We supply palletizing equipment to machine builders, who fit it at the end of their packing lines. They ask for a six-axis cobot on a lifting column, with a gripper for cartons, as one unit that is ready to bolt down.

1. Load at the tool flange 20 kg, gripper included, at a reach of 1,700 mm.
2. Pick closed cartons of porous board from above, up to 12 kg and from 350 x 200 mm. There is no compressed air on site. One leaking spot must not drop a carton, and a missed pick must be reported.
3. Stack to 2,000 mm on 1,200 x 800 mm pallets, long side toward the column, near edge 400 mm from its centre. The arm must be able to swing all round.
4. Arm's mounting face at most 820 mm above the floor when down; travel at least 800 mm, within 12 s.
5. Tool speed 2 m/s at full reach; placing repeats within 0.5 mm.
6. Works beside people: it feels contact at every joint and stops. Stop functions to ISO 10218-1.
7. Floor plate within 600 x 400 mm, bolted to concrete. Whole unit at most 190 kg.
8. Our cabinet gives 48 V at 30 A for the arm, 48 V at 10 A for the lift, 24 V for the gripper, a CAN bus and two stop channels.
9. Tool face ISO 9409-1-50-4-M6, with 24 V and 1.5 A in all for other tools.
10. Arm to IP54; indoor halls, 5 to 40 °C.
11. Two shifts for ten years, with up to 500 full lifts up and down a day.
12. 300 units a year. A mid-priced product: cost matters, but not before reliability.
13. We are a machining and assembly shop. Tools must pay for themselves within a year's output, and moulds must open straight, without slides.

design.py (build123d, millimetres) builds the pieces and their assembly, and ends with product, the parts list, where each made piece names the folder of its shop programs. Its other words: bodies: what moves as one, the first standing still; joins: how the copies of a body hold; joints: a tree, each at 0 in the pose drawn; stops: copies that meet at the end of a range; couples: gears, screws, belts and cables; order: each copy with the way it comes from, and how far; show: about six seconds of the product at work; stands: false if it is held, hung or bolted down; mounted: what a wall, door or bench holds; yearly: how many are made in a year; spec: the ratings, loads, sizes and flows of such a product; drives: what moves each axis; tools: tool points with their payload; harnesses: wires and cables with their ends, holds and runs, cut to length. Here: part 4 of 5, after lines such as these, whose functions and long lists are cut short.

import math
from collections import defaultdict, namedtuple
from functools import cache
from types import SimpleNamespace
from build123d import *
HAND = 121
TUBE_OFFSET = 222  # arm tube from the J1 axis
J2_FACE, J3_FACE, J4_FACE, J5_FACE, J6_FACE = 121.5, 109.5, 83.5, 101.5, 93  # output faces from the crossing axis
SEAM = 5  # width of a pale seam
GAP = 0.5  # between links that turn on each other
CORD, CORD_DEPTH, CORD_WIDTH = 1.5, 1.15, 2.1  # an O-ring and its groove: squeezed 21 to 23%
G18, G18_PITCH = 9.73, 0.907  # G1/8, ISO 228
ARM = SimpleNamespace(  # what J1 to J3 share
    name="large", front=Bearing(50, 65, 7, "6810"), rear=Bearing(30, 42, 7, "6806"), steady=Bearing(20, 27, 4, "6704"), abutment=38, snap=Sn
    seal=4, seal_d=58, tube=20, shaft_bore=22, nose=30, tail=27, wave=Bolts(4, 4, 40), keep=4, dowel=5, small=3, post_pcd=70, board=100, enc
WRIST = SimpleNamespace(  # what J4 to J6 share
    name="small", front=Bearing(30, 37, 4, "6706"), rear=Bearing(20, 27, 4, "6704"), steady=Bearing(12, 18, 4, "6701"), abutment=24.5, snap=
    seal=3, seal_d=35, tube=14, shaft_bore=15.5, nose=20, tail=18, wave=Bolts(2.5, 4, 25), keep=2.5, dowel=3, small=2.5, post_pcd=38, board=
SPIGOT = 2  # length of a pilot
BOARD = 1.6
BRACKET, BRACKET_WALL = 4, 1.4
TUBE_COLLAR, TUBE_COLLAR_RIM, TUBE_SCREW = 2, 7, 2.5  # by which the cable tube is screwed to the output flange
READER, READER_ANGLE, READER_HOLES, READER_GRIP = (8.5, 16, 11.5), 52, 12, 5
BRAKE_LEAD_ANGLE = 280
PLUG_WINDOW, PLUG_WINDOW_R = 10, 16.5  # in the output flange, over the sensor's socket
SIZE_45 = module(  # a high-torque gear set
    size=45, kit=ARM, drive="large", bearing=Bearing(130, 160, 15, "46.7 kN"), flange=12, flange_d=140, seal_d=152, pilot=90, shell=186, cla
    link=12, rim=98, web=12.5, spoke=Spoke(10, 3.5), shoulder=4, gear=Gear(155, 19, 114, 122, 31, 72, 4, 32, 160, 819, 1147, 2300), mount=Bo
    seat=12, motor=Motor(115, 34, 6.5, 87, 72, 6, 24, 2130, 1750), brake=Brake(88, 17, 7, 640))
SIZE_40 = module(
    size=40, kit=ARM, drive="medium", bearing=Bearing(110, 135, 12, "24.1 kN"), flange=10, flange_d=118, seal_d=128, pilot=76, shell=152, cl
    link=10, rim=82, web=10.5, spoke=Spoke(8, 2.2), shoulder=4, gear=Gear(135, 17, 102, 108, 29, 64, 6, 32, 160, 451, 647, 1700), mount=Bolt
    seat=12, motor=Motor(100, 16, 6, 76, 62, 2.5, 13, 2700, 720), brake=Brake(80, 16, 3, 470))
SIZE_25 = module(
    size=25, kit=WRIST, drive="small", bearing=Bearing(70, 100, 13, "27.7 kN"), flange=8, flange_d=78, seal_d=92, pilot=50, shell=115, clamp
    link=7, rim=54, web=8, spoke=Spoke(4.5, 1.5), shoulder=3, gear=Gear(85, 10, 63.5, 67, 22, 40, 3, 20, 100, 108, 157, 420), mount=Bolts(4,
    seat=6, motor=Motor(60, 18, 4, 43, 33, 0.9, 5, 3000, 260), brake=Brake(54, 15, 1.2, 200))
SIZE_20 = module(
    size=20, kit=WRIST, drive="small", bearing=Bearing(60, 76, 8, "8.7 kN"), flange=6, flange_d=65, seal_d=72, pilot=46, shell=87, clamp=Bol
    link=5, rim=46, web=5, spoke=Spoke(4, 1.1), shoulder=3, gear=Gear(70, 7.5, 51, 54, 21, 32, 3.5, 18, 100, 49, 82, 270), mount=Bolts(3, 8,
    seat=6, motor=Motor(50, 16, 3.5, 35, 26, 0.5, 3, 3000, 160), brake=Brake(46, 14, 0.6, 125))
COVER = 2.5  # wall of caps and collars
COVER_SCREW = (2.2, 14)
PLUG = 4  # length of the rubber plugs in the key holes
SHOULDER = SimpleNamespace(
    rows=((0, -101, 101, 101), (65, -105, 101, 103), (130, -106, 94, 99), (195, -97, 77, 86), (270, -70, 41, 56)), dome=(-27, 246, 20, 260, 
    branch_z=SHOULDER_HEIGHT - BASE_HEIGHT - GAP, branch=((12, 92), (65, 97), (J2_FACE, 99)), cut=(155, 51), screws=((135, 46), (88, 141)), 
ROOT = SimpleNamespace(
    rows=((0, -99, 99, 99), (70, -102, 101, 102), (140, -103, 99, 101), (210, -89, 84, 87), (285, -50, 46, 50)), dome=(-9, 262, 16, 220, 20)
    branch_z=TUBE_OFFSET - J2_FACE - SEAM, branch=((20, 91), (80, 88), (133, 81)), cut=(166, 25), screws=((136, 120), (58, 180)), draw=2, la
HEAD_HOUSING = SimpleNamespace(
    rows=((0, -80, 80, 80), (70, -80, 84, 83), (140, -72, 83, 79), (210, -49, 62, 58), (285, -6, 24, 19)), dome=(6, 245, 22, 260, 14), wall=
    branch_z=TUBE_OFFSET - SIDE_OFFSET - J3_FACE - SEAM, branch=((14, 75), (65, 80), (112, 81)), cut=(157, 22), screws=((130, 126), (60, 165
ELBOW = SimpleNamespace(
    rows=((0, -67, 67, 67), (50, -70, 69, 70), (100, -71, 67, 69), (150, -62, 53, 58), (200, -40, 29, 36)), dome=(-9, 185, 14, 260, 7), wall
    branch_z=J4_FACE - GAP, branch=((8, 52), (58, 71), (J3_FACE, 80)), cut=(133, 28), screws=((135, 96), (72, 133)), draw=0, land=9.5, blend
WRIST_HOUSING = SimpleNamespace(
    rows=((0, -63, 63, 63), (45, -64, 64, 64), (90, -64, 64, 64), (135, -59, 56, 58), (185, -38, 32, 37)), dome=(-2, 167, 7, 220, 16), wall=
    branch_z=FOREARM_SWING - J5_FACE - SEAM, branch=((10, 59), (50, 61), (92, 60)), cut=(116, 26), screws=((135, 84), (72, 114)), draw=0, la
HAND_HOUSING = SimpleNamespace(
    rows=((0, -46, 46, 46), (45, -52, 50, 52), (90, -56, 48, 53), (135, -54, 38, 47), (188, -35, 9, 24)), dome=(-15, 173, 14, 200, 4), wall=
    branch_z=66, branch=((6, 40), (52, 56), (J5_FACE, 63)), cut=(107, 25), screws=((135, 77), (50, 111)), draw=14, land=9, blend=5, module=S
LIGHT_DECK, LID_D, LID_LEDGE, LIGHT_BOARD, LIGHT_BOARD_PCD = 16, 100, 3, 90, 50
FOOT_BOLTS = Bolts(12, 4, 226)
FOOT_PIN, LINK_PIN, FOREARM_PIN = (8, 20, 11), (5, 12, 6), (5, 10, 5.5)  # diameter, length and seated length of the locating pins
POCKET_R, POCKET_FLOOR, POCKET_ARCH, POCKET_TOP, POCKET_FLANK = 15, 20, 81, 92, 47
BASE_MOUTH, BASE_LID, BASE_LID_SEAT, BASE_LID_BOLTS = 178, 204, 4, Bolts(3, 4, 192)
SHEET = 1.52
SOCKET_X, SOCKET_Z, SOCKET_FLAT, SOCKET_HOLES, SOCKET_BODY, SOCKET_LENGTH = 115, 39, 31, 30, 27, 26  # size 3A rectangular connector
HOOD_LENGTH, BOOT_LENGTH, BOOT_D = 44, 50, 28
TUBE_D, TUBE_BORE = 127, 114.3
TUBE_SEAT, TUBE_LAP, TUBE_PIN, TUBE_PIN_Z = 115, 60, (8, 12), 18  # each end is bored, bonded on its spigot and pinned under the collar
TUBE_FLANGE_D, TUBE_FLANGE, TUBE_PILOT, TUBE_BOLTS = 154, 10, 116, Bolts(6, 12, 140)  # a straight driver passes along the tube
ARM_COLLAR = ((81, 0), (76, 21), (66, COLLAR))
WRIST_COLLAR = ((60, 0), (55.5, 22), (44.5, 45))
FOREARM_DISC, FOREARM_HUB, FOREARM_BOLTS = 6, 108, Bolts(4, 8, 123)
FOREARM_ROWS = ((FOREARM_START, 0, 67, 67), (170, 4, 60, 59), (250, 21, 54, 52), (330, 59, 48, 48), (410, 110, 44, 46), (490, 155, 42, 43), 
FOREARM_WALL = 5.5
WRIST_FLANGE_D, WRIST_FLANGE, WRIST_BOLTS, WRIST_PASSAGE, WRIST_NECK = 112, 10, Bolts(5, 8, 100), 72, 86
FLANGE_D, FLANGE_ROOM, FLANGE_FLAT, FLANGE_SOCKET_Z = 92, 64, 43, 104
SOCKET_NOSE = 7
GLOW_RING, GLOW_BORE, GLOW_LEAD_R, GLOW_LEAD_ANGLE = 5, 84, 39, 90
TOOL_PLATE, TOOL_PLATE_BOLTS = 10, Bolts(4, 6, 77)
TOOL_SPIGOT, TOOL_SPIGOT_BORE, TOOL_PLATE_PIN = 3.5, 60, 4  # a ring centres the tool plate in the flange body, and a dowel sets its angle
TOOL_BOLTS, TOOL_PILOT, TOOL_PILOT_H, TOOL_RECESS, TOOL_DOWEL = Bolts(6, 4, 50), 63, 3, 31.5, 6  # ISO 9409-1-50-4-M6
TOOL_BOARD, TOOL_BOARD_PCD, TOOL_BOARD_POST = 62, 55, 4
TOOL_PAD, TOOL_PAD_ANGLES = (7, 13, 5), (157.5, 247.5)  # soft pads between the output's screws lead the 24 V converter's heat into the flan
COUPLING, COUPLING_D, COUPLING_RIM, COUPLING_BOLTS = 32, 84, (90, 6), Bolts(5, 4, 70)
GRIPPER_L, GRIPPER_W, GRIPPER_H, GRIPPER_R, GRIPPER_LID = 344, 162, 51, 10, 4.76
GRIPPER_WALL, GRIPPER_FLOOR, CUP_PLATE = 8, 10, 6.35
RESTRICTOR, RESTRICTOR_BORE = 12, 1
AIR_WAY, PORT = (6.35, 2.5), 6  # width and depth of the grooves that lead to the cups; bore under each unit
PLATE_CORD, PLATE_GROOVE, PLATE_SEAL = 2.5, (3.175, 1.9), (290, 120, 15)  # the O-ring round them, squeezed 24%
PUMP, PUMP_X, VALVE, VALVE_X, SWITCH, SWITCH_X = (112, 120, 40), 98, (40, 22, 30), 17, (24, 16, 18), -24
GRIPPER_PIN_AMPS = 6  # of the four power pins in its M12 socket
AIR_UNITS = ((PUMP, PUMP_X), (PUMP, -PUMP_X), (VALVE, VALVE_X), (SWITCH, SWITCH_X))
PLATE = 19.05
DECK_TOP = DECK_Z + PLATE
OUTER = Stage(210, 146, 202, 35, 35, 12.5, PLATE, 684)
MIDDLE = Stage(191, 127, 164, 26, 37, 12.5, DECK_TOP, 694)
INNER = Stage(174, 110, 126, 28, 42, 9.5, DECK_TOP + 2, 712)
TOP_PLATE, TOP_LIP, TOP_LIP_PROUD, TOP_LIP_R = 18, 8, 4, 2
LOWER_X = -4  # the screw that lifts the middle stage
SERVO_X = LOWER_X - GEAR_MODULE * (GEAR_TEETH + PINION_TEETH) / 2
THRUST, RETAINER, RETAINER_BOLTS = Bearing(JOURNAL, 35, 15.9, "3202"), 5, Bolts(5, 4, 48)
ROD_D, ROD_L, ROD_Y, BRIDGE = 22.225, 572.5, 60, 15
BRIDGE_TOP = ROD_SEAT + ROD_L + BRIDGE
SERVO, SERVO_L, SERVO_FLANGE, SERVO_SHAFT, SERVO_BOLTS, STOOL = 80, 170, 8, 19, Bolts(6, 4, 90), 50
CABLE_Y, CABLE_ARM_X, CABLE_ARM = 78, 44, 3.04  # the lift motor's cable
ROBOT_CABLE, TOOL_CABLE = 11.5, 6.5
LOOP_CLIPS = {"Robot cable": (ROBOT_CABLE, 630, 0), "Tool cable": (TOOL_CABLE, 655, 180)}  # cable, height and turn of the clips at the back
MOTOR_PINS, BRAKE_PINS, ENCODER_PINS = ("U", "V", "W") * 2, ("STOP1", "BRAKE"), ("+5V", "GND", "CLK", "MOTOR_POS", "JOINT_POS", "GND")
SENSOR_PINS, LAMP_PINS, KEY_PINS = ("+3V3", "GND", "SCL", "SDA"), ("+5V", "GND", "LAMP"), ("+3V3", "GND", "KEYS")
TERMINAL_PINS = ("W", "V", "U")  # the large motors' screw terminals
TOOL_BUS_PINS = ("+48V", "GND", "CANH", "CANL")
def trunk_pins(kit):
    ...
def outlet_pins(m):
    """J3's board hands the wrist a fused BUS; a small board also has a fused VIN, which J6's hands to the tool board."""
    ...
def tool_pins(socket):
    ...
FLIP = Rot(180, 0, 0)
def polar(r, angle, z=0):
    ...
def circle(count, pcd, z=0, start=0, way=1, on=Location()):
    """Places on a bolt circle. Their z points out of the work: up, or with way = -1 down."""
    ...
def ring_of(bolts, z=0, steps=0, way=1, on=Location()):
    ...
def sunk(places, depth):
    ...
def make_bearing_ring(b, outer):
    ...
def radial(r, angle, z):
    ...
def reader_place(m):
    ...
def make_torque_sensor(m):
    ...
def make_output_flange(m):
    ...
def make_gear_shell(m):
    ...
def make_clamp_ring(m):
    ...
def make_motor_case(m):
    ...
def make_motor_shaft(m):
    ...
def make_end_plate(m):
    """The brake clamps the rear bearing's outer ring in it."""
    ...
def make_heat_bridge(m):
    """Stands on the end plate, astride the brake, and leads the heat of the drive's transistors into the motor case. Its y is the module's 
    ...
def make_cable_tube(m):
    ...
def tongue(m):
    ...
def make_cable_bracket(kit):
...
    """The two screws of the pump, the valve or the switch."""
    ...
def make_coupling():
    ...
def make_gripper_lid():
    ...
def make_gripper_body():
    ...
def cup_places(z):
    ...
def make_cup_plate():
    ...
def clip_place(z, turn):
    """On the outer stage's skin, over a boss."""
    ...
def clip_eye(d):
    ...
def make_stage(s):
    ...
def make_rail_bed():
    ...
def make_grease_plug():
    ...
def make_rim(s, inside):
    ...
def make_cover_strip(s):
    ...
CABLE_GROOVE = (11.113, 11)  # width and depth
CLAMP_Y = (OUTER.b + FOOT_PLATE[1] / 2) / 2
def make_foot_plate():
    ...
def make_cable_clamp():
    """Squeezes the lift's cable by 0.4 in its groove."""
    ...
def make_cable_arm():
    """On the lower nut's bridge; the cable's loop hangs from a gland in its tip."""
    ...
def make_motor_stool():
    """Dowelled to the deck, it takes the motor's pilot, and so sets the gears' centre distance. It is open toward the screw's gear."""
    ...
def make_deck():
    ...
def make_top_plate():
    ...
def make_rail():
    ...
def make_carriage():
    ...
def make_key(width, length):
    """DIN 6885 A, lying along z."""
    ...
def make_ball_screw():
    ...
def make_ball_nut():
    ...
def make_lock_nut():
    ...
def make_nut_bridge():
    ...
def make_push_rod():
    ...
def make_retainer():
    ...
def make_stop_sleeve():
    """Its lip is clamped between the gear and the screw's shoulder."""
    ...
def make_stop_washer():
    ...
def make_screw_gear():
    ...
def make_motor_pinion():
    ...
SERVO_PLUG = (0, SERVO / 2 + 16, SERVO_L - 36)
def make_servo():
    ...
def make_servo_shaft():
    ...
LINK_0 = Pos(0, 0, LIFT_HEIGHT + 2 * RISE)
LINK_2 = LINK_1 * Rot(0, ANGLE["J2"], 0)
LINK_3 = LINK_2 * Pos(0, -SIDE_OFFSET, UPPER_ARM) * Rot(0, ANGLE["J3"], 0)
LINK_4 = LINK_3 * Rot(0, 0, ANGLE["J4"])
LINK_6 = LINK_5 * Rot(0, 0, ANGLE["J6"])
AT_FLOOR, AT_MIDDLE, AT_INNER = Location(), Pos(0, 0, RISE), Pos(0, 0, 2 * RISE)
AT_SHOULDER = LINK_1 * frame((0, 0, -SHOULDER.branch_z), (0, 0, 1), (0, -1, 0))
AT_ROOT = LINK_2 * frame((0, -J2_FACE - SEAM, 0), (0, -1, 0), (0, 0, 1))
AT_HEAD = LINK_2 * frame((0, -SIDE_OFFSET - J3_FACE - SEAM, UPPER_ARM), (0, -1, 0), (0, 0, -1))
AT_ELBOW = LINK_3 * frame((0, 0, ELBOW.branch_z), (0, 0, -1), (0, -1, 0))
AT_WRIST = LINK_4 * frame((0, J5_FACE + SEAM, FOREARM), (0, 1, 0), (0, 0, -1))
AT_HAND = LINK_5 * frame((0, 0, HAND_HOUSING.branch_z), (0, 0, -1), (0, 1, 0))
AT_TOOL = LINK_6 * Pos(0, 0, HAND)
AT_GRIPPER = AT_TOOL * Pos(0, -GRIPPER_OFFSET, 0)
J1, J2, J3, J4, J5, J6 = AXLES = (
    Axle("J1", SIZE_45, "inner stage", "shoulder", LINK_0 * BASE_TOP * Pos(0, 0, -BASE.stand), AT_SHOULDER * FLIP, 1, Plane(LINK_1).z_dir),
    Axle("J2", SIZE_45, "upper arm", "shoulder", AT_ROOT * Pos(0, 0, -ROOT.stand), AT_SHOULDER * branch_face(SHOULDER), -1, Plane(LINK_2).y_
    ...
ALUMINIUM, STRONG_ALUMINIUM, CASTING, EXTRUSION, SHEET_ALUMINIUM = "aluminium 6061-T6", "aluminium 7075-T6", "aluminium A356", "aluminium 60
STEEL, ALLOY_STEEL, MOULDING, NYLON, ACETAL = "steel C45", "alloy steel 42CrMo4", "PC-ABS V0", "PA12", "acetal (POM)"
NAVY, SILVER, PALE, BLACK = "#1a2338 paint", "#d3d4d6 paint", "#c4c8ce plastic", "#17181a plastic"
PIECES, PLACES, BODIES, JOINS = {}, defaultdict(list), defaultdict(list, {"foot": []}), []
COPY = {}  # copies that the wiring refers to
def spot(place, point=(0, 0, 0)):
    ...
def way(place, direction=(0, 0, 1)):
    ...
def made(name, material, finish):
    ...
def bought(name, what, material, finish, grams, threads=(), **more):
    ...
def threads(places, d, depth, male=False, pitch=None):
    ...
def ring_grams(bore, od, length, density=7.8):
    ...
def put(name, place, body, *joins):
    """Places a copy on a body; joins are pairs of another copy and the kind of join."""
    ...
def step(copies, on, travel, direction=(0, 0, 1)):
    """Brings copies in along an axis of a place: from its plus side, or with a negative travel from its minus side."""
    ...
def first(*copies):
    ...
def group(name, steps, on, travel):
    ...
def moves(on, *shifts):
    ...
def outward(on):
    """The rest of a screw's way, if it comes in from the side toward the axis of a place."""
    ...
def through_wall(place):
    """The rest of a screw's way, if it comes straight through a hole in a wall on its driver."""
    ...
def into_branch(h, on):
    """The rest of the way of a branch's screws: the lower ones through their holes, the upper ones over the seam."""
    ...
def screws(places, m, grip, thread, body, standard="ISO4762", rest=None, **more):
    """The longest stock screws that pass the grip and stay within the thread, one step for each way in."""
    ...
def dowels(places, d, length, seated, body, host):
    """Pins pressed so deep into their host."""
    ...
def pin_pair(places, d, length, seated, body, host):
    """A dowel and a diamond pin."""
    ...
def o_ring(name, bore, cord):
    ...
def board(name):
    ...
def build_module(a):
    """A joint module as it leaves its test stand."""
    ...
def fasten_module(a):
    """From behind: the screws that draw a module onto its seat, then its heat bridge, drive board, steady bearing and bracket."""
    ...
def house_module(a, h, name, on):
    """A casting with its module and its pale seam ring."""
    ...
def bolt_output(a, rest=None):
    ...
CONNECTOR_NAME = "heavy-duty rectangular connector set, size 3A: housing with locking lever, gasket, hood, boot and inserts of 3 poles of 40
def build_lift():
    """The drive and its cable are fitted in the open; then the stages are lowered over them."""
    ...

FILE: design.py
def build_base():
    on, body, socket = LINK_0, "inner stage", LINK_0 * BASE_SOCKET
    base = put(made("Base", CASTING, SILVER), on, body)
    inlet = put(bought("Base socket", CONNECTOR_NAME, "zinc", "zinc steel", 45), socket, body)
    steps = [first(base), *group("J1 module", build_module(J1), on, round(SIZE_45.top_z) + 10), *fasten_module(J1),
             step(inlet, socket, 20), *screws(circle(2, SOCKET_HOLES, 3, on=socket), 3, 3, 7, body), *screws([on * EARTH], 4, 0, 10, body, "ISO7380"),
             step(put(made("Base lid", SHEET_ALUMINIUM, "aluminium"), on * Pos(0, 0, BASE_LID_SEAT) * FLIP, body), on, -20),
             *screws(ring_of(BASE_LID_BOLTS, BASE_LID_SEAT - SHEET, 0.5, -1, on), BASE_LID_BOLTS.m, SHEET, 7, body, "ISO7380")]
    return [pin_pair(circle(2, FOOT_BOLTS.pcd, on=on), *FOOT_PIN, body, "Top plate-1"), *group("base", steps, on, 30),
            *screws(ring_of(FOOT_BOLTS, POCKET_FLOOR - 1, 0.5, on=on), FOOT_BOLTS.m, POCKET_FLOOR - 1, TOP_PLATE, body)]


def plug_in():
    on = LINK_0 * BASE_SOCKET * Pos(0, 0, SOCKET_LENGTH)
    hood = put(bought("Base plug", CONNECTOR_NAME, "zinc", "zinc steel", 110), on, "inner stage")
    boot = put(bought("Plug boot", CONNECTOR_NAME, "rubber", "black rubber", 30), on * Pos(0, 0, HOOD_LENGTH), "inner stage")
    guide = put(bought("Cable guide", f"hook-and-loop strap {STRAP_W} wide with a sliding eye for a cable", "PA6", BLACK, 10), LINK_0 * GUIDE_PLACE, "inner stage", (boot, "tie"))
    return [step([hood, boot], on, 20), {"put": [guide], "in_place": "wound"}]


TUBE_ENDS = (AT_ROOT * branch_face(ROOT), AT_HEAD * branch_face(HEAD_HOUSING))
AT_FOREARM_TIP = LINK_4 * FOREARM_TIP


def build_upper_arm():
    body, (near, far) = "upper arm", TUBE_ENDS
    tube, ends = put(made("Arm tube", ALUMINIUM, SILVER), near * Pos(0, 0, TUBE_FLANGE), body), []
    for end in TUBE_ENDS:
        spigot = put(made("Tube end", ALUMINIUM, "aluminium"), end, body, (tube, "glue"))
        ends += [step(spigot, end, -TUBE_LAP - 10), *[dowels([end * place], *TUBE_PIN, TUBE_PIN[1], body, spigot) for place in tube_pin_places(TUBE_D, TUBE_FLANGE + TUBE_PIN_Z)]]
    pins = [pin_pair(circle(2, TUBE_BOLTS.pcd, 0, 90, on=end), *LINK_PIN, body, host) for end, host in zip(TUBE_ENDS, ("Arm root-1", "Arm head-1"))]
    bolts = [screws(ring_of(TUBE_BOLTS, TUBE_FLANGE, 0.5, on=end), TUBE_BOLTS.m, TUBE_FLANGE, 15, body, rest=outward(end)) for end in TUBE_ENDS]
    return [*group("arm root", [*house_module(J2, ROOT, "Arm root", AT_ROOT), pins[0]], AT_ROOT, 30), *bolt_output(J2),
            *group("arm tube", [first(tube), *ends], near, 20), *bolts[0],
            *group("arm head", [*house_module(J3, HEAD_HOUSING, "Arm head", AT_HEAD), pins[1]], far, -20), *bolts[1]]


def build_forearm():
    body, on, tip = "forearm", J4.out, AT_FOREARM_TIP
    flange = put(made("Forearm flange", ALUMINIUM, NAVY), on, body)
    ring = put(made("Forearm ring", ACETAL, PALE), on, body)
    pins = pin_pair(circle(2, FOREARM_BOLTS.pcd - 3, GAP - SEAM - FOREARM_DISC, 0, -1, on), *FOREARM_PIN, body, flange)
    steps = [*build_module(J4), *group("forearm flange", [first(flange), pins, step(ring, on, 10)], on, -25), *bolt_output(J4),
             step(put(made("Forearm", CASTING, NAVY), LINK_4, body), on, -20), *screws(ring_of(FOREARM_BOLTS, GAP - SEAM, 0.5, on=on), FOREARM_BOLTS.m, FOREARM_DISC, 10, body)]
    wrist = [*house_module(J5, WRIST_HOUSING, "Wrist housing", AT_WRIST), pin_pair(circle(2, WRIST_BOLTS.pcd, 0, 90, on=tip), *LINK_PIN, body, "Wrist housing-1")]
    return [*group("forearm", steps, on, -round(SIZE_25.top_z) - 10), *fasten_module(J4), *group("wrist housing", wrist, tip, -20),
            *screws(ring_of(WRIST_BOLTS, WRIST_FLANGE, 0.5, on=tip), WRIST_BOLTS.m, WRIST_FLANGE, 12, body, "WASHER", outward(tip))]


def round_socket(name, m, coding, amps, grams):
    return bought(name, f"circular connector M{m}, {coding}, 8 pins, panel, front mount, with leads, 30 V {amps} A", "brass", "nickel", grams, threads([Location()], m, 6, True, 1))


def build_hand():
    on, floor = LINK_6, J6_FACE + SIZE_20.link
    housing = put(made("Hand housing", CASTING, NAVY), AT_HAND, "wrist")
    glow = put(bought("Glow ring", f"LED light ring {FLANGE_D + 1} x {GLOW_BORE}, blue and white, 5 V 0.5 W", "PC", "#b4d2ff plastic", 8), AT_HAND * Rot(0, 0, GLOW_LEAD_ANGLE), "wrist", (housing, "glue"))
    steps = [step(housing, J5.out, -30), *bolt_output(J5, into_branch(HAND_HOUSING, AT_HAND)), step(glow, AT_HAND, -10),
             *group("J6 module", build_module(J6), AT_HAND, -round(SIZE_20.top_z)), *fasten_module(J6),
             step(put(made("Flange body", ALUMINIUM, "aluminium"), on, "flange"), on, 40), *bolt_output(J6)]
    feet = circle(2, TOOL_BOARD_PCD, floor, 22.5, on=on)
    spacer = bought("Board spacer", f"spacer sleeve 2.2 x 4 x {TOOL_BOARD_POST}, nylon", "PA6", "white plastic", 0.1)
    pad = bought("Tool board pad", f"thermal gap pad {TOOL_PAD[2]} thick, 5 W/m K, 35 Shore 00, insulating, self-adhesive", "silicone rubber", "grey rubber", 1.4)
    pads = [put(pad, on * Rot(0, 0, angle) * Pos(SIZE_20.output.pcd / 2, 0, floor), "flange", ("Flange body-1", "glue")) for angle in TOOL_PAD_ANGLES]
    for place in [on * p for p in tool_sockets()]:
        socket = put(round_socket("Tool socket", 8, "A-coded", 1.5, 6), place, "flange")
        cap = put(bought("Dust cap", "push-in dust cap, size M8", "rubber", "black rubber", 0.5), place * Pos(0, 0, SOCKET_NOSE), "flange", (socket, "press"))
        steps += [step(socket, place, 15), step(cap, place, 10)]
    return [*steps, dowels([on * p for p in tool_plate_pin()], TOOL_PLATE_PIN, 10, 7, "flange", "Flange body-1"), step(pads, on, 20),
            step([put(spacer, foot, "flange") for foot in feet], on, 20), step(put(board("Tool board"), on * Pos(0, 0, floor + TOOL_BOARD_POST), "flange"), on, 20),
            *screws(sunk(feet, -TOOL_BOARD_POST - BOARD), 2, TOOL_BOARD_POST + BOARD, 4.5, "flange"), step(put(made("Tool plate", STRONG_ALUMINIUM, "aluminium"), on, "flange"), on, 20),
            *screws(ring_of(TOOL_PLATE_BOLTS, HAND - TOOL_PILOT_H - 4.2, on=on), TOOL_PLATE_BOLTS.m, TOOL_PLATE - TOOL_PILOT_H - 4.2, 9.5, "flange")]


def close_housing(h, name, casting, on, body, dress=None):
    """Plugs, side cover, gasket, cap and their screws."""
    covered, draw = h in (ELBOW, HAND_HOUSING), on * slanted(0, 0, h.draw).location
    gasket = put(made(f"{name} gasket", "foam", "black rubber"), on * seam_plane(h).location, body, (casting, "glue"))  # closed cells, self-adhesive
    cap, steps = put(made(f"{name} cap", MOULDING, NAVY), on, body), []
    if covered:
        hole = key_hole(h)
        bung = bought(f"{name} key hole plug", f"rubber blanking plug for a hole of {hole}", "rubber", "black rubber", ring_grams(0, hole, PLUG, 1.5))
        steps = [step([put(bung, on * p, body, (casting, "press")) for p in sunk(plug_places(h), PLUG)], on, -25, (1, 0, 0)), step(put(made(f"{name} cover", MOULDING, NAVY), on, body), on, -80, (1, 0, 0))]
    steps += [step(gasket, on, 60), *(group(f"{name} cap", [first(cap), *dress(cap)], draw, 130) if dress else [step(cap, draw, 130)])]
    d, length = COVER_SCREW
    screw = bought("Cover screw", f"countersunk thread-forming screw for plastics {d} x {length}", "steel", "zinc steel", 0.45, threads([Pos(0, 0, -1)], d, length - 1, True, -1))
    return [*steps, *[step(put(screw, on * p, body), on * p, length + 1) for p in sunk(cap_screw_places(h), 0.25)]]


def fit_light(cap):
    crown, deck = AT_SHOULDER * crown_plane(SHOULDER).location, AT_SHOULDER * deck_plane(SHOULDER).location
    ring = put(made("Light ring", "PC", "#dfe3e8 plastic"), crown, "shoulder", (cap, "glue"))
    gasket = put(made("Lid gasket", "foam", "black rubber"), crown * Pos(0, 0, -LIGHT_DECK / 2), "shoulder", (ring, "glue"))
    return [step(put(board("Light board"), deck, "shoulder"), deck, 10), step(ring, deck, 15), step(gasket, deck, 15), step(put(made("Shoulder lid", MOULDING, NAVY), crown, "shoulder"), deck, 15),
            *screws([AT_SHOULDER * p * FLIP for p in deck_screw_places(SHOULDER, -COVER)], 2.9, 4, 9, "shoulder", "TAPPING")]


def fit_keys(cap):
    deck = AT_HAND * deck_plane(HAND_HOUSING).location
    keys = put(board("Key board"), deck, "wrist")
    pad = put(made("Keypad", "silicone", "#30343c plastic"), deck * Pos(0, 0, BOARD), "wrist", (cap, "press"))
    return [step(keys, deck, 15), *screws([AT_HAND * p for p in deck_screw_places(HAND_HOUSING, BOARD)], 2.2, 1.5, 5, "wrist", "TAPPING"), step(pad, deck, 15)]


def fit_collar(name, outline, flange_d, on, body):
    steps = []
    for half in (on, on * Rot(0, 0, 180)):
        steps.append(step(put(made(name, MOULDING, NAVY), half, body), half, 90, (0, 1, 0)))
    return [*steps, *screws([on * p for p in sunk(collar_places(flange_d / 2), flange_d / 2 - outline[0][0] + 0.8)], 3, 4.5, 6, body, "ISO10642", finish="zinc steel")]


def close_arm():
    return [*close_housing(SHOULDER, "Shoulder", "Shoulder-1", AT_SHOULDER, "shoulder", fit_light), *close_housing(ROOT, "Root", "Arm root-1", AT_ROOT, "upper arm"),
            *close_housing(HEAD_HOUSING, "Head", "Arm head-1", AT_HEAD, "upper arm"), *close_housing(ELBOW, "Elbow", "Elbow-1", AT_ELBOW, "elbow"),
            *close_housing(WRIST_HOUSING, "Wrist", "Wrist housing-1", AT_WRIST, "forearm"), *close_housing(HAND_HOUSING, "Hand", "Hand housing-1", AT_HAND, "wrist", fit_keys),
            *[s for end in TUBE_ENDS for s in fit_collar("Arm collar half", ARM_COLLAR, TUBE_FLANGE_D, end, "upper arm")],
            *fit_collar("Wrist collar half", WRIST_COLLAR, WRIST_FLANGE_D, AT_FOREARM_TIP, "forearm")]


def build_gripper():
    on, body, bottom = AT_GRIPPER, "flange", CUPS_Z + CUP_PLATE
    box, cup_name = on * Pos(0, 0, BODY_Z), "vacuum cup 50 with bellows, silicone, on a G1/8 nipple with sealing ring and filter, 65 N at 60% vacuum"
    coupling = put(made("Gripper coupling", ALUMINIUM, "black paint"), AT_TOOL, body)
    steps = [first(put(made("Gripper body", ALUMINIUM, "#8e9094 paint"), box, body))]
    silencer = bought("Silencer", "flat sintered exhaust silencer M8 x 1", "brass", "nickel", 7.5, threads([Location()], 8, 6, True, 1))
    lamp = bought("Status lamp", "panel LED indicator M8 x 1, blue, 3 V 0.03 W", "PC", "#b4c4ff plastic", 1, threads([Location()], 8, 12, True, 1))
    for name, place in ((round_socket("Gripper socket", 12, "Y-coded for power and signals", GRIPPER_PIN_AMPS, 14), GRIPPER_SOCKET), (silencer, EXHAUST), (lamp, STATUS_LAMP)):
        steps.append(step(put(name, box * place, body), box * place, 15))
    units = (*[("Vacuum pump", "brushless twin-head diaphragm vacuum pump 24 V 60 W, 36 l/min, to 85% vacuum, base ported, with check valve", 960)] * 2,
             ("Release valve", "solenoid valve 2/2, normally closed, 24 V 2 W, base ported", 60), ("Vacuum switch", "vacuum switch, closes at 45% vacuum, 24 V, base ported", 12))
    for (name, what, grams), (size, x) in zip(units, AIR_UNITS):
        steps += [step(put(o_ring("Port O-ring", PORT + 1, CORD), on * Pos(x, 0, FLOOR_Z + CORD_DEPTH - CORD / 2), body), on, -60),
                  step(put(bought(name, what, "PA6-GF30", BLACK, grams), on * Pos(x, 0, FLOOR_Z) * FLIP, body), on, -60),
                  *screws([on * p for p in unit_places(size, x, FLOOR_Z - 3)], 4, 3, 5.5, body, rest=through_wall)]
    cups = [on * place for place in cup_places(bottom)]
    restrictor = bought("Flow restrictor", f"vacuum flow restrictor G1/8 with sealing ring, fixed bore {RESTRICTOR_BORE}", "aluminium", "aluminium", 5,
                        threads([Location()], G18, 6, True, G18_PITCH) + threads([Pos(0, 0, RESTRICTOR)], G18, 7.5, pitch=G18_PITCH))
    fitting = bought("Cup fitting", cup_name, "brass", "nickel", 12.3, threads([Location()], G18, 6, True, G18_PITCH))
    cup = bought("Suction cup", cup_name, "silicone rubber", "translucent white", 11)
    steps += [step(put(o_ring("Plate O-ring", 250, PLATE_CORD), on * Pos(0, 0, CUPS_Z - PLATE_GROOVE[1] + PLATE_CORD / 2), body), on, 10),
              step(put(made("Cup plate", ALUMINIUM, "aluminium"), on * Pos(0, 0, CUPS_Z), body), on, 10),
              *screws([on * p for p in rim_places(bottom)], 4, CUP_PLATE, 8, body, "ISO7380"), step([put(restrictor, place, body) for place in cups], on, 15),
              step([put(part, place, body) for place in sunk(cups, -RESTRICTOR) for part in (fitting, cup)], on, 15)]
    return [*group("coupling", [first(coupling), dowels(circle(1, TOOL_BOLTS.pcd, 0, 0, -1, AT_TOOL), TOOL_DOWEL, 12, 7, body, coupling)], on, 20),
            *screws(ring_of(TOOL_BOLTS, 11, 0.5, on=AT_TOOL), TOOL_BOLTS.m, 11, 9, body), step(put(made("Gripper lid", SHEET_ALUMINIUM, "black paint"), on * Pos(0, 0, COUPLING), body), on, 10),
            *screws(ring_of(COUPLING_BOLTS, BODY_Z, on=AT_TOOL), COUPLING_BOLTS.m, GRIPPER_LID, 12, body), *group("gripper", steps, on, 20),
            *screws([on * p for p in rim_places(COUPLING, -1)], 4, GRIPPER_LID, 8.5, body, "ISO7380", outward(on))]


HOLDERS = [*[(LINK_2 * Pos(0, -TUBE_OFFSET, 0) * radial(TUBE_D / 2 + STRAP_T, angle, z), "upper arm") for z, angle in TUBE_STRAPS],
           *[(LINK_4 * holder_on_forearm(z, angle), "forearm") for z, angle in FOREARM_STRAPS]]
HOLDERS = [(seat * Rot(0, 0, slant), body) for (seat, body), slant in zip(HOLDERS, HOLDER_SLANTS)]


def fit_straps():
    what, steps = f"hook-and-loop strap {STRAP_W} wide with cable holder", []
    straps = [*[("Tube strap", LINK_2 * Pos(0, -TUBE_OFFSET, z), "Arm tube-1") for z, _ in TUBE_STRAPS], ("Upper forearm strap", LINK_4, "Forearm-1"), ("Lower forearm strap", LINK_4, "Forearm-1")]
    for (name, place, limb), (seat, body) in zip(straps, HOLDERS):
        strap = put(bought(name, what, "fabric", "black fabric", 12), place, body, (limb, "tie"))
        steps += [{"put": [strap], "in_place": "wound"}, step(put(bought("Cable holder", what, "PA6", "white plastic", 2), seat, body), seat, 10)]
    return steps


ORDER = [*build_lift(), *build_base(), step(put(made("Shoulder", CASTING, NAVY), AT_SHOULDER, "shoulder"), AT_SHOULDER, 30),
         *bolt_output(J1, lambda place: moves(AT_SHOULDER, (0, 0, 100), (-150, 0, 100))), *build_upper_arm(),
         step(put(made("Elbow", CASTING, NAVY), AT_ELBOW, "elbow"), J3.out, -30), *bolt_output(J3, into_branch(ELBOW, AT_ELBOW)),
         *build_forearm(), *build_hand(), *close_arm(), *build_gripper(), *fit_straps(), *plug_in()]

# ================================================================ wiring
# The cabinet, which is no part of this product, holds the mains supply and the time-lag fuses: arm 30 A, lift 10 A, each stop channel 2 A and each pump 3.15 A.
# 48 V, 30 A: by the robot cable and the base's socket; the trunk chains it from drive board to drive board, with CAN and two stop channels.
# Fuses lie where the trunk gets thinner: 10 A at J3's outlet, and 2 A at J6's. Earth goes from the socket to a screw in the base.
# The cabinet's stop button takes 48 V off both channels. STOP1 itself feeds the brakes and the gate drivers; STOP2 switches both off by other parts.
# Either alone closes the brakes at once and takes the torque away 0.15 s later. Each board reads both paths back, and tries them at every start.
# Each drive board: three half bridges (motor lead, up to 24 A), a low-side switch (brake lead), 5 V (encoder and lamp leads), 3.3 V (sensor and key leads).
# 24 V, 2 A: made on the tool board, 1 A for each flange socket behind a fuse of 1.25 A. The tool cable brings the gripper 24 V for each pump and the valve, and takes back its vacuum switch.
# The lift's motor has its own drive: 48 V, 6 A (16 A for seconds), earth, CAN and the stop channels by the lift cable.
RAIL_AMPS, WRIST_AMPS, PUMP_AMPS = 30, 10, 2.5
HARNESSES = []
COLOURS = {"+48V": "red", "+24V_A": "red", "+24V_B": "red", "+5V": "red", "+3V3": "red", "VIN": "red", "STOP1": "orange", "GND": "black", "CANH": "yellow", "CANL": "green", "U": "brown", "V": "black", "W": "grey"}
SIGNAL_COLOURS = ("white", "blue", "orange", "violet", "grey", "pink", "brown")
CUT = {  # free length of each run
    "J1 motor lead": [50], "J1 brake lead": [50], "J1 encoder lead": [60], "J2 motor lead": [50], "J2 brake lead": [50], "J2 encoder lead": [60],
    "J3 motor lead": [52], "J3 brake lead": [50], "J3 encoder lead": [60], "J4 motor lead": [75], "J4 brake lead": [55], "J4 encoder lead": [55],
    "J5 motor lead": [75], "J5 brake lead": [55], "J5 encoder lead": [55], "J6 motor lead": [80], "J6 brake lead": [55], "J6 encoder lead": [55],
    "Base trunk": [105], "Shoulder trunk": [195, 50, 315, 44, 50, 213, 58, 43, 50, 208, 58], "Upper arm trunk": [185, 600, 160],
    "Elbow trunk": [145, 43, 50, 178, 56], "Forearm trunk": [600, 160, 39, 46, 161, 55], "Wrist trunk": [110, 39, 46, 161, 55],
    "Flange trunk": [22, 37, 46, 137, 40], "Key lead": [150], "Glow lead": [190], "Socket A lead": [18], "Socket B lead": [18],
    "Gripper leads": [41, 55, 35, 35, 38, 111], "Robot cable": [1400, 900], "Tool cable": [885, 2360, 428, 1200, 498, 1075],
    "Lift cable": [148, 172, 211, 211, 200, 590], "Base earth": [90]}


def harness(name, after, ends, runs, *crossings, holds=None, wires=(), **more):
    """A run is its two ends or holds with the points between them. A crossing adds what passes one joint."""
    holds, wires = dict(holds or {}), list(wires)
    for c in crossings:
        ends, holds, runs, wires = {**ends, **c.ends}, {**holds, **c.holds}, runs + c.runs, wires + c.wires
    for run, length in zip(runs, CUT[name]):
        (run["via"] if isinstance(run, dict) else run).insert(1, length)
    HARNESSES.append({"name": name, "after": after, "ends": ends, "holds": holds, "runs": runs, "wires": wires, **more})


def wires(pins, start, end, size, amps, signals=None):
    """Pin to pin. signals: the size of the wires that carry no supply, if they are thinner."""
    return [[net, f"{start}.{k}", f"{end}.{k}", f"{signals if thin else size} {COLOURS.get(net, SIGNAL_COLOURS[k % 7])}", 0.05 if thin else amps]
            for k, net in enumerate(pins, 1) for thin in [signals and net[0] != "+" and net != "GND"]]


def plug(board, ref, **more):
    return {"board": board, "ref": ref, **more}


def terminal(copy, by, on, at, out, row, pitch):
    return {"on": copy, "by": by, "at": spot(on, at), "out": way(on, out), "row": way(on, row), "pitch": pitch}


def hold(place, at, along=(0, 0, 1), **by):
    return {**by, "at": spot(place, at), "along": way(place, along)}


def led(on, *points):
    return [spot(on, point) for point in points]


def wire_module(a):
    """The leads of motor, brake and encoders, round the board's edge."""
    m, kit, on, drive, last, r = a.m, a.m.kit, a.fixed, COPY[a.name, "board"], COPY[a.name, "bracket"], a.m.kit.board / 2
    top, brake = m.top_z, on * Rot(0, 0, BRAKE_LEAD_ANGLE)
    if kit is ARM:
        pins, row, size, points = TERMINAL_PINS, -1, "AWG12 PTFE" if m is SIZE_45 else "AWG16 PTFE", [(-r - 12, 0, m.board_z - 4)]
    else:
        pins, row, size, points = MOTOR_PINS[:3], 1, "AWG22 silicone", [(-m.lead_r - 2, 0, m.back_z - 2), (-r - 4, 0, m.board_z), (-r - 4, 0, top + 19), (2 - r, 0, top + 24)]
    leads = terminal(COPY[a.name, "windings"], "lead", on, (-m.lead_r, 0, m.brake_z + 1), (0, 0, 1), (0, row, 0), 3 if m is SIZE_45 else 2)
    harness(f"{a.name} motor lead", last, {"unit": leads, "drive": plug(drive, "J3", fitted_in_place=True)}, [["unit", *led(on, *points), "drive"]], wires=wires(pins, "unit", "drive", size, m.motor.amps))
    harness(f"{a.name} brake lead", last, {"unit": terminal(COPY[a.name, "brake"], "lead", brake, (m.brake.od / 2, 0, m.back_z - 4), (1, 0, 0), (0, 1, 0), 1.4), "drive": plug(drive, "J4")},
            [["unit", *led(brake, (r + 3, 0, m.board_z), (r + 3, 0, top + 11), (r - 1, 0, top + 15)), "drive"]], wires=wires(BRAKE_PINS, "unit", "drive", "AWG26 silicone", 0.25))
    harness(f"{a.name} encoder lead", last, {"unit": terminal(COPY[a.name, "reader"], "lead", on * reader_place(m), (READER[0] / 2, 0, 3), (1, 0, 0), (0, 1, 0), 1), "drive": plug(drive, "J5")},
            [["unit", *led(on * Rot(0, 0, READER_ANGLE + 4), (r + 3, 0, m.board_z), (r + 2, 0, top + 10), (r - 3, 2, top + 14)), "drive"]], wires=wires(ENCODER_PINS, "unit", "drive", "AWG28 PTFE", 0.1))


def trunk_wires(source, a, amps):
    """From one axle's outlet, or the base's socket, to the next one's inlet, in fine-stranded torsion wire."""
    inlet = trunk_pins(a.m.kit)
    outlet, bundle = list(outlet_pins(source.m) if source else inlet), []
    power, brakes = (20, amps / a.m.kit.poles), (24, round(0.26 * (len(AXLES) - AXLES.index(a)), 2))
    for k, net in enumerate(inlet, 1):
        name = net if net in outlet else "BUS"
        pin, (gauge, load) = outlet.index(name), {"+48V": power, "GND": power, "STOP1": brakes}.get(net, (26, 0.05))
        outlet[pin] = None
        bundle.append([net if name == net else f"{name}>{net}", f"start.{pin + 1}", f"end.{k}", f"AWG{gauge} PTFE flex {COLOURS.get(net, 'white')}", load])
    return bundle


def crossing(a, end="start"):
    """From a trunk socket through a joint, with the torque sensor's wires. The bundle twists, in a loose braid, between a tie on the bracket's post and one on the tube's tongue."""
    m, kit, bench, last = a.m, a.m.kit, COPY[a.name, "reader"], COPY[a.name, "bracket"]
    post, far, sensor, torque = (f"{a.name} {word}" for word in ("post", "tongue", "sensor", "torque"))
    turn_back = ((0, 0, -12), (-5, 0, -10), (-9, 0, -6.5)) if m is SIZE_20 else ((0, 0, -20), (-10, 0, -19))
    return SimpleNamespace(
        ends={sensor: plug(COPY[a.name, "amplifier"], "J1", after=bench), torque: plug(COPY[a.name, "board"], "J6", after=last)},
        holds={post: hold(a.fixed, (0.08 * kit.tube, 0, m.top_z + BRACKET + 5), tie=last, after=last),
               far: hold(a.out, (0.3 * kit.tube - 1.6, 0, -SPIGOT - TUBE_COLLAR - tongue(m) / 2), tie=COPY[a.name, "tube"], after=bench)},
        runs=[[end, spot(a.fixed, (0.16 * kit.board, 5 if end == "start" else -5, m.top_z + 24)), post], [torque, spot(a.fixed, (0.13 * kit.board, 17, m.top_z + 21)), post],
              {"via": [post, far], "cover": "braid"}, [far, *led(a.out, *turn_back, (-PLUG_WINDOW_R, 0, -3)), sensor]],
        wires=wires(SENSOR_PINS, sensor, torque, "AWG30 PTFE flex", 0.01))


def beside_board(a, side):
    """From a housing's branch up past the board's edge to a trunk socket."""
    r, top = a.m.kit.board / 2, a.m.top_z
    x = max(r, a.m.case / 2) + 7
    return led(a.fixed, (x + 4, side * 6, top - 35), (x, side * 10, top), (r + 2, side * 10, top + 20), (0.8 * r, side * 10, top + 25))


def wire_trunk():
    def ends(a, b):
        return {"start": plug(COPY[a.name, "board"], "J2", fitted_in_place=True, keyed="by label", after=COPY[a.name, "bracket"]),
                "end": plug(COPY[b.name, "board"], "J1", fitted_in_place=True, keyed="by label")}
    harness("Base trunk", "Base socket-1", {"start": terminal("Base socket-1", "lead", LINK_0 * BASE_SOCKET, (0, 0, 0), (0, 0, -1), (1, 0, 0), 1.6), "end": ends(J1, J1)["end"]},
            [["start", *led(LINK_0, (85, 2, SOCKET_Z - 4), (62, 8, 13), (42, 10, 9)), "end"]], wires=trunk_wires(None, J1, RAIL_AMPS))
    stud = {"on": "Button screw M4x10-1", "by": "ring M4", "at": spot(LINK_0 * EARTH), "out": way(EARTH, (1, 0, 1)), "row": way(EARTH)}
    harness("Base earth", "Button screw M4x10-1", {"socket": terminal("Base socket-1", "lead", LINK_0 * BASE_SOCKET, (0, 7, 0), (0, 0, -1), (1, 0, 0), 3), "stud": stud},
            [["socket", *led(LINK_0, (90, 0, 60), (84, 0, 90)), "stud"]], wires=[["PE", "socket.1", "stud.1", "1.5 mm2 green-yellow"]])

    harness("Shoulder trunk", "@arm root", {**ends(J1, J2), "lamp": plug(COPY["J1", "board"], "J7", after=COPY["J1", "bracket"]), "light": plug("Light board-1", "J1")},
            [["J1 tongue", *led(AT_SHOULDER, (14, 0, 75), (60, 0, 120)), "J2 tongue"], ["lamp", spot(J1.fixed, (14, -17, SIZE_45.top_z + 21)), "J1 post"],
             ["J1 tongue", *led(AT_SHOULDER, (-25, 10, 60), (-40, 45, 110), (20, 35, 160), (-5, 0, 195)), "light"]],
            crossing(J1), crossing(J2, "end"), wires=trunk_wires(J1, J2, RAIL_AMPS) + wires(LAMP_PINS, "lamp", "light", "AWG28 PTFE flex", 0.7))

    wall = TUBE_D / 2 - 15.6
    holds = {name: hold(end, (wall, 0, 8), by="tape", on=f"Tube end-{k}", after="Tube end-2") for k, (name, end) in enumerate(zip(("root", "head"), TUBE_ENDS), 1)}
    harness("Upper arm trunk", "@arm head", ends(J2, J3),
            [["start", *beside_board(J2, 1)[::-1], "root"], {"via": ["root", *[spot(end, (wall - 20, 0, 150)) for end in TUBE_ENDS], "head"], "cover": "braid"}, ["head", *beside_board(J3, -1), "end"]],
            holds=holds, wires=trunk_wires(J2, J3, 25))

    harness("Elbow trunk", COPY["J4", "bracket"], ends(J3, J4), [["J3 tongue", spot(AT_ELBOW, (70, -3, 88)), *beside_board(J4, -1), "end"]], crossing(J3), wires=trunk_wires(J3, J4, WRIST_AMPS))

    tip = hold(AT_FOREARM_TIP, (FOREARM_ROWS[-1][2] - FOREARM_WALL - 2.5, 0, 16), by="tape", on="Forearm-1", after="@forearm")
    runs = [{"via": ["J4 tongue", *led(LINK_4, *[(0, y, z) for z, y, _, _ in FOREARM_ROWS[1:-2]]), "tip"], "cover": "braid"}, ["tip", spot(AT_WRIST, (62, -3, 90)), *beside_board(J5, -1), "end"]]
    harness("Forearm trunk", "@wrist housing", ends(J4, J5), runs, crossing(J4), holds={"tip": tip}, wires=trunk_wires(J4, J5, WRIST_AMPS))

    harness("Wrist trunk", COPY["J6", "bracket"], ends(J5, J6), [["J5 tongue", spot(AT_HAND, (60, -5, 72)), *beside_board(J6, -1)[1:], "end"]], crossing(J5), wires=trunk_wires(J5, J6, 4.5))

    level = J6_FACE + SIZE_20.link + TOOL_BOARD_POST + BOARD + 2.4
    harness("Flange trunk", "Tool board-1", {"start": ends(J6, J6)["start"], "end": plug("Tool board-1", "J1")}, [["J6 tongue", spot(LINK_6, (6, -2, level)), "end"]], crossing(J6),
            wires=[[net.replace("+48V", "VIN>+48V"), f"start.{outlet_pins(SIZE_20).index(net.replace('+48V', 'VIN')) + 1}", *rest]
                   for net, _, *rest in wires(TOOL_BUS_PINS, "start", "end", "AWG24 PTFE flex", 1.2, signals="AWG26 PTFE flex")])


def wire_hand():
    drive, top, deck = COPY["J6", "board"], SIZE_20.top_z, AT_HAND * deck_plane(HAND_HOUSING).location
    harness("Key lead", COPY["J6", "bracket"], {"drive": plug(drive, "J8"), "keys": plug("Key board-1", "J1")},
            [["drive", *led(J6.fixed, (-8, 30, top + 25), (-28, 8, top + 36), (-18, -20, top + 42), (2, -10, top + 48)), spot(deck, (0, 0, -16)), "keys"]],
            wires=wires(KEY_PINS, "drive", "keys", "AWG28 silicone", 0.01))
    lead = AT_HAND * Rot(0, 0, GLOW_LEAD_ANGLE)
    harness("Glow lead", COPY["J6", "bracket"], {"ring": terminal("Glow ring-1", "lead", lead, (GLOW_LEAD_R, 0, 0), (0, 0, 1), (0, 1, 0), 0.8), "drive": plug(drive, "J7", fitted_in_place=True)},
            [["ring", spot(lead, (GLOW_LEAD_R, 0, 40)), *led(AT_HAND, polar(36, 50, 52), polar(35, 0, 54), polar(38, -35, 62), polar(41.5, -46, 88), polar(35, -46, 104)), "drive"]],
            wires=wires(LAMP_PINS, "ring", "drive", "AWG28 PTFE", 0.1))
    for k, (name, place) in enumerate(zip("AB", tool_sockets()), 1):
        harness(f"Socket {name} lead", "Tool board-1", {"socket": terminal(f"Tool socket-{k}", "lead", LINK_6 * place, (1.2, 0, -6), (0, 0, -1), (0, 1, 0), 0.85), "board": plug("Tool board-1", f"J{k + 1}", fitted_in_place=True)},
                [["socket", "board"]], wires=wires(tool_pins(name), "socket", "board", "AWG28 PTFE", 1, signals="AWG28 PTFE"))

def wire_gripper():
    box = AT_GRIPPER * Pos(0, 0, BODY_Z)
    ends = {"socket": terminal("Gripper socket-1", "lead", box * GRIPPER_SOCKET, (0, 0, -6), (0, 0, -1), (1, 0, 0), 1.3),
            **{f"pump {k}": terminal(f"Vacuum pump-{k}", "spring", box, (side * (PUMP_X - PUMP[0] / 2), 34, 24), (-side, 0, 0), (0, 1, 0), 2.5) for k, side in ((1, 1), (2, -1))},
            "valve": terminal("Release valve-1", "spring", box, (VALVE_X - 10, VALVE[1] / 2, 23), (0, 1, 0), (1, 0, 0), 2.5),
            "switch": terminal("Vacuum switch-1", "spring", box, (SWITCH_X, SWITCH[1] / 2, 30), (0, 1, 0), (1, 0, 0), 2.5),
            "lamp": terminal("Status lamp-1", "spring", box * STATUS_LAMP, (0, 0, -12), (0, 0, -1), (1, 0, 0), 2.5)}
    power = [[net, f"socket.{pin}", end, f"AWG22 PTFE {colour}", PUMP_AMPS]
             for net, pin, end, colour in (("PUMP1", 5, "pump 1.1", "red"), ("GND", 6, "pump 1.2", "black"), ("PUMP2", 7, "pump 2.1", "red"), ("GND", 8, "pump 2.2", "black"))]
    signals = (("RELEASE", "socket.1", "valve.1", "blue", 0.1), ("GND", "socket.2", "valve.2", "black", 0.1),  # the lamp lies in the loop of the switch, which the cabinet limits to 10 mA
               ("FEED", "socket.3", "switch.1", "orange", 0.01), ("HELD", "switch.2", "lamp.1", "white", 0.01), ("GRIPPED", "socket.4", "lamp.2", "violet", 0.01))
    harness("Gripper leads", "Vacuum switch-1", ends, [[unit, "fork"] for unit in ends], holds={"fork": hold(box, (-10, 36, 18), (0, 1, 0), body="flange")},
            wires=power + [[net, start, end, f"AWG26 PTFE {colour}", amps] for net, start, end, colour, amps in signals])


def to_cabinet(at, out):
    return {"by": "open", "body": "foot", "at": list(at), "out": list(out)}


def wire_outside():
    """The three cables that go on to the cabinet, each as far as the floor."""
    boot_z, boot_end = spot(LINK_0)[2] + SOCKET_Z, SOCKET_X + SOCKET_LENGTH + HOOD_LENGTH + BOOT_LENGTH
    hood = {"on": "Base socket-1", "drawn": "Plug boot-1", "by": "heavy-duty", "amps": 40, "mm2": 6, "at": [boot_end, 0, boot_z - 8], "out": [0.2, 0, -1]}
    # The robot and tool cables hang from the plug in a U, which follows the lift's stroke and stays off the floor; its far end is clipped to the outer stage
    clips = {cable: hold(clip_place(z, turn), clip_eye(d), (1, 0, 0), by=f"{cable} clip-1") for cable, (d, z, turn) in LOOP_CLIPS.items()}
    harness("Robot cable", "Base plug-1", {"arm": hood, "cabinet": to_cabinet((-50, 300, 6), (0, -1, 0))},
            [["arm", [262, 0, 880], [272, 0, 785], [269, 0, 670], [265, 0, 400], [250, 40, 220], [195, 110, 155], [130, 155, 220], [98, 155, 400], "clip"],
             ["clip", [70, 150, 690], [25, 158, 712], [-25, 162, 680], [-48, 165, 560], [-50, 175, 150], [-50, 215, 35], "cabinet"]],
            holds={"clip": clips["Robot cable"]}, cables=[{"kind": "3x6 + 4x0.25 robot cable, black", "d": ROBOT_CABLE, "from": "arm", "to": "cabinet", "amps": RAIL_AMPS}])

    # The tool cable slides through the eye under the boot: J1 and J2 draw what they need from the U, whose weight takes it back.
    # A bow over the elbow gives J3 and J4 their ranges, and a loop behind the gripper J5 and J6
    tube = LINK_2 * Pos(0, -TUBE_OFFSET, 0)
    on_forearm = [spot(LINK_4 * holder_on_forearm(z, angle), (0, 0, 5)) for z, angle in ((170, 147), (210, 137), (250, 127), (290, 117), (330, 106), (370, 94), (410, 78), (450, 55), (490, 22), (525, -12))]
    holds = {"clip": clips["Tool cable"], **{f"strap {k}": hold(seat, (0, 0, HOLDER_EYE), (1, 0, 0), by=f"Cable holder-{k}") for k, (seat, _) in enumerate(HOLDERS, 1)}}
    gripper = AT_GRIPPER * Pos(0, 0, BODY_Z) * GRIPPER_SOCKET
    angled = {"on": "Gripper socket-1", "by": "M12 8", "amps": GRIPPER_PIN_AMPS, "mm2": 0.75, "at": spot(gripper, (0, 0, SOCKET_NOSE)), "out": way(gripper), "exit": way(AT_TOOL, (1, 0, -0.5))}
    harness("Tool cable", "Cable guide-1", {"cabinet": {**to_cabinet((-20, 300, 4), (0, -1, 0)), "fitted_in_place": True}, "gripper": angled},
            [["cabinet", [-20, 205, 25], [-20, 165, 150], [-18, 160, 600], [-8, 168, 690], [22, 168, 712], [54, 154, 690], "clip"],
             ["clip", [66, 152, 400], [95, 145, 160], [180, 100, 70], [228, 0, 180], [232, -42, 510], [236, -48, 790], [228, -40, 885], *led(LINK_0 * GUIDE_PLACE * EYE_PLACE, (4, 0, -12), (2, 0, 0), (4, 0, 12)),
              [205, 50, 912], [245, 82, 900], [300, 100, 895], [356, 120, 914], [376, 160, 970], [375, 180, 1043], [350, 180, 1137], [322, 174, 1222], [308, 168, 1297], "strap 1"],
             ["strap 1", *led(tube, polar(68, -99, 374), polar(68, -130, 510)), "strap 2"],
             ["strap 2", *led(LINK_2, (-75, -272, 760), (-125, -250, 900), (-150, -170, 1020)), *led(LINK_3, (-215, -50, -120), (-150, 20, -50), (-85, 30, 30)), "strap 3"],
             ["strap 3", *on_forearm, "strap 4"],
             ["strap 4", *led(AT_GRIPPER, (70, 135, -175), (80, 135, -55), (70, 120, 65), (-35, 135, 115), (-135, 190, 115), (-105, 295, 95), (15, 305, 55), (70, 210, 20)), "gripper"]],
            holds=holds, cables=[{"kind": "4x0.75 + 4x0.14 robot cable, dark grey", "d": TOOL_CABLE, "from": "cabinet", "to": "gripper", "amps": PUMP_AMPS}])

    groove, arm_z, servo = PLATE - CABLE_GROOVE[1] + TOOL_CABLE / 2, BRIDGE_TOP + CABLE_ARM / 2, AT_MIDDLE * Pos(SERVO_X, 0, DECK_TOP + STOOL) * Pos(SERVO_PLUG)
    beside_rod = LOWER_X - (ROD_D + TOOL_CABLE) / 2  # the cable's fixed leg climbs here, out of the way of its moving loop
    holds = {"clamp": hold(AT_FLOOR, (LOWER_X, CLAMP_Y, groove), (0, 1, 0), by="Cable clamp-1"), "arm": hold(AT_FLOOR, (CABLE_ARM_X, CABLE_Y, arm_z + 8), by="Cable gland-1"),
             **{name: hold(AT_FLOOR, (beside_rod, ROD_Y, z), tie="Push rod-1") for name, z in (("low", 110), ("middle", 320), ("high", 530))}}
    harness("Lift cable", "Cable clamp-1", {"cabinet": to_cabinet((LOWER_X, 300, 4), (0, -1, 0)), "motor": {"on": "Lift motor-1", "by": "M17 7", "at": spot(servo, (0, 10, 0)), "out": [0, 0, -1], "fitted_in_place": True}},
            [["cabinet", "clamp"], ["clamp", [LOWER_X, 104, groove], [LOWER_X, CABLE_Y, 40], "low"], ["low", "middle"], ["middle", "high"],
             ["high", [beside_rod, CABLE_Y + 1, arm_z], [12, CABLE_Y, arm_z + 50], "arm"], ["arm", [CABLE_ARM_X, 84, 250], [-14, 86, 188], [SERVO_X + 4, 72, 232], "motor"]],
            holds=holds, cables=[{"kind": "3x1 + 4x0.14 robot cable, black", "d": TOOL_CABLE, "from": "cabinet", "to": "motor", "amps": 6}])


for axle in AXLES:
    wire_module(axle)
wire_trunk()
wire_hand()
wire_gripper()
wire_outside()


def copies(name, piece):
    return [place * piece for place in PLACES[name]]


if __name__ == "__main__":
    assembly = Compound(children=[
        *copies("Foot plate", make_foot_plate()),  # Foot plate
        *copies("Push rod", make_push_rod()),  # Push rod
        *copies("Deck", make_deck()),  # Deck
        *copies("Bearing retainer", make_retainer()),  # Bearing retainer
        *copies("Nut bridge", make_nut_bridge()),  # Nut bridge
        *copies("Screw gear", make_screw_gear()),  # Screw gear
        *copies("Stop sleeve", make_stop_sleeve()),  # Stop sleeve
        *copies("Stop washer", make_stop_washer()),  # Stop washer
        *copies("Motor pinion", make_motor_pinion()),  # Motor pinion
        *copies("Motor stool", make_motor_stool()),  # Motor stool
        *copies("Middle stage", make_stage(MIDDLE)),  # Middle stage
        *copies("Middle cover strip", make_cover_strip(MIDDLE)),  # Middle cover strip
        *copies("Outer stage", make_stage(OUTER)),  # Outer stage
        *copies("Outer cover strip", make_cover_strip(OUTER)),  # Outer cover strip
        *copies("Cable arm", make_cable_arm()),  # Cable arm
        *copies("Cable clamp", make_cable_clamp()),  # Cable clamp
        *copies("Outer wiper rim", make_rim(OUTER, MIDDLE)),  # Outer wiper rim
        *copies("Inner stage", make_stage(INNER)),  # Inner stage
        *copies("Middle wiper rim", make_rim(MIDDLE, INNER)),  # Middle wiper rim
        *copies("Top plate", make_top_plate()),  # Top plate
        *copies("Base", make_base()),  # Base
        *copies("Torque sensor 45", make_torque_sensor(SIZE_45)),  # Torque sensor 45
        *copies("Sensor board", make_sensor_board()),  # Sensor board
        *copies("Output flange 45", make_output_flange(SIZE_45)),  # Output flange 45
        *copies("Gear shell 45", make_gear_shell(SIZE_45)),  # Gear shell 45
        *copies("Clamp ring 45", make_clamp_ring(SIZE_45)),  # Clamp ring 45
        *copies("Motor case 45", make_motor_case(SIZE_45)),  # Motor case 45
        *copies("Motor shaft 45", make_motor_shaft(SIZE_45)),  # Motor shaft 45
        *copies("End plate 45", make_end_plate(SIZE_45)),  # End plate 45
        *copies("Cable tube 45", make_cable_tube(SIZE_45)),  # Cable tube 45
        *copies("Heat bridge 45", make_heat_bridge(SIZE_45)),  # Heat bridge 45
        *copies("Drive board large", make_drive_board(ARM)),  # Drive board large
        *copies("Cable bracket large", make_cable_bracket(ARM)),  # Cable bracket large
        *copies("Base lid", make_base_lid()),  # Base lid
        *copies("Shoulder", make_housing(SHOULDER)),  # Shoulder
        *copies("Arm tube", make_arm_tube()),  # Arm tube
        *copies("Tube end", make_tube_end()),  # Tube end
        *copies("Arm root", make_housing(ROOT)),  # Arm root
        *copies("Seam ring 45", make_seam_ring(ROOT)),  # Seam ring 45
        *copies("Arm head", make_housing(HEAD_HOUSING)),  # Arm head
        *copies("Torque sensor 40", make_torque_sensor(SIZE_40)),  # Torque sensor 40
        *copies("Output flange 40", make_output_flange(SIZE_40)),  # Output flange 40
        *copies("Gear shell 40", make_gear_shell(SIZE_40)),  # Gear shell 40
        *copies("Clamp ring 40", make_clamp_ring(SIZE_40)),  # Clamp ring 40
        *copies("Motor case 40", make_motor_case(SIZE_40)),  # Motor case 40
        *copies("Motor shaft 40", make_motor_shaft(SIZE_40)),  # Motor shaft 40
        *copies("End plate 40", make_end_plate(SIZE_40)),  # End plate 40
        *copies("Cable tube 40", make_cable_tube(SIZE_40)),  # Cable tube 40
        *copies("Heat bridge 40", make_heat_bridge(SIZE_40)),  # Heat bridge 40
        *copies("Drive board medium", make_drive_board(ARM)),  # Drive board medium
        *copies("Seam ring 40", make_seam_ring(HEAD_HOUSING)),  # Seam ring 40
        *copies("Elbow", make_housing(ELBOW)),  # Elbow
        *copies("Forearm flange", make_forearm_flange()),  # Forearm flange
        *copies("Forearm ring", make_forearm_ring()),  # Forearm ring
        *copies("Torque sensor 25", make_torque_sensor(SIZE_25)),  # Torque sensor 25
        *copies("Output flange 25", make_output_flange(SIZE_25)),  # Output flange 25
        *copies("Gear shell 25", make_gear_shell(SIZE_25)),  # Gear shell 25
        *copies("Clamp ring 25", make_clamp_ring(SIZE_25)),  # Clamp ring 25
        *copies("Motor case 25", make_motor_case(SIZE_25)),  # Motor case 25
        *copies("Motor shaft 25", make_motor_shaft(SIZE_25)),  # Motor shaft 25
        *copies("End plate 25", make_end_plate(SIZE_25)),  # End plate 25
        *copies("Cable tube 25", make_cable_tube(SIZE_25)),  # Cable tube 25
        *copies("Forearm", make_forearm()),  # Forearm
        *copies("Wrist housing", make_housing(WRIST_HOUSING)),  # Wrist housing
        *copies("Drive board small", make_drive_board(WRIST)),  # Drive board small
        *copies("Cable bracket small", make_cable_bracket(WRIST)),  # Cable bracket small
        *copies("Seam ring 25", make_seam_ring(WRIST_HOUSING)),  # Seam ring 25
        *copies("Hand housing", make_housing(HAND_HOUSING)),  # Hand housing
        *copies("Torque sensor 20", make_torque_sensor(SIZE_20)),  # Torque sensor 20
        *copies("Output flange 20", make_output_flange(SIZE_20)),  # Output flange 20
        *copies("Gear shell 20", make_gear_shell(SIZE_20)),  # Gear shell 20
        *copies("Clamp ring 20", make_clamp_ring(SIZE_20)),  # Clamp ring 20
        *copies("Motor case 20", make_motor_case(SIZE_20)),  # Motor case 20
        *copies("Motor shaft 20", make_motor_shaft(SIZE_20)),  # Motor shaft 20
        *copies("End plate 20", make_end_plate(SIZE_20)),  # End plate 20
        *copies("Cable tube 20", make_cable_tube(SIZE_20)),  # Cable tube 20
        *copies("Flange body", make_flange_body()),  # Flange body
        *copies("Tool board", make_tool_board()),  # Tool board
        *copies("Tool plate", make_tool_plate()),  # Tool plate
        *copies("Shoulder gasket", make_gasket(SHOULDER)),  # Shoulder gasket
        *copies("Shoulder cap", make_cap(SHOULDER)),  # Shoulder cap
        *copies("Light ring", make_light_ring()),  # Light ring
        *copies("Lid gasket", make_lid_gasket()),  # Lid gasket
        *copies("Light board", make_light_board()),  # Light board
        *copies("Shoulder lid", make_shoulder_lid()),  # Shoulder lid
        *copies("Root gasket", make_gasket(ROOT)),  # Root gasket
        *copies("Root cap", make_cap(ROOT)),  # Root cap
        *copies("Head gasket", make_gasket(HEAD_HOUSING)),  # Head gasket
        *copies("Head cap", make_cap(HEAD_HOUSING)),  # Head cap
        *copies("Elbow gasket", make_gasket(ELBOW)),  # Elbow gasket
        *copies("Elbow cap", make_cap(ELBOW)),  # Elbow cap
        *copies("Elbow cover", make_side_cover(ELBOW)),  # Elbow cover
        *copies("Wrist gasket", make_gasket(WRIST_HOUSING)),  # Wrist gasket
        *copies("Wrist cap", make_cap(WRIST_HOUSING)),  # Wrist cap
        *copies("Hand gasket", make_gasket(HAND_HOUSING)),  # Hand gasket
        *copies("Hand cap", make_cap(HAND_HOUSING)),  # Hand cap
        *copies("Hand cover", make_side_cover(HAND_HOUSING)),  # Hand cover
        *copies("Key board", make_key_board()),  # Key board
        *copies("Keypad", make_keypad()),  # Keypad
        *copies("Arm collar half", make_collar_half(ARM_COLLAR, TUBE_FLANGE_D)),  # Arm collar half
        *copies("Wrist collar half", make_collar_half(WRIST_COLLAR, WRIST_FLANGE_D)),  # Wrist collar half
        *copies("Gripper coupling", make_coupling()),  # Gripper coupling
        *copies("Gripper body", make_gripper_body()),  # Gripper body
        *copies("Cup plate", make_cup_plate()),  # Cup plate
        *copies("Gripper lid", make_gripper_lid()),  # Gripper lid
        *copies("Lock nut", make_lock_nut()),  # Lock nut
        *copies("Bearing 15x35 outer ring", make_bearing_ring(THRUST, True)),  # Bearing 15x35 outer ring
        *copies("Bearing 15x35 inner ring", make_bearing_ring(THRUST, False)),  # Bearing 15x35 inner ring
        *copies("Ball screw", make_ball_screw()),  # Ball screw
        *copies("Ball nut", make_ball_nut()),  # Ball nut
        *copies("Screw key", make_key(5, 18)),  # Screw key
        *copies("Lift motor", make_servo()),  # Lift motor
        *copies("Lift motor shaft", make_servo_shaft()),  # Lift motor shaft
        *copies("Motor key", make_key(6, 18)),  # Motor key
        *copies("Rail", make_rail()),  # Rail
        *copies("Rail bed", make_rail_bed()),  # Rail bed
        *copies("Carriage", make_carriage()),  # Carriage
        *copies("Grease plug", make_grease_plug()),  # Grease plug
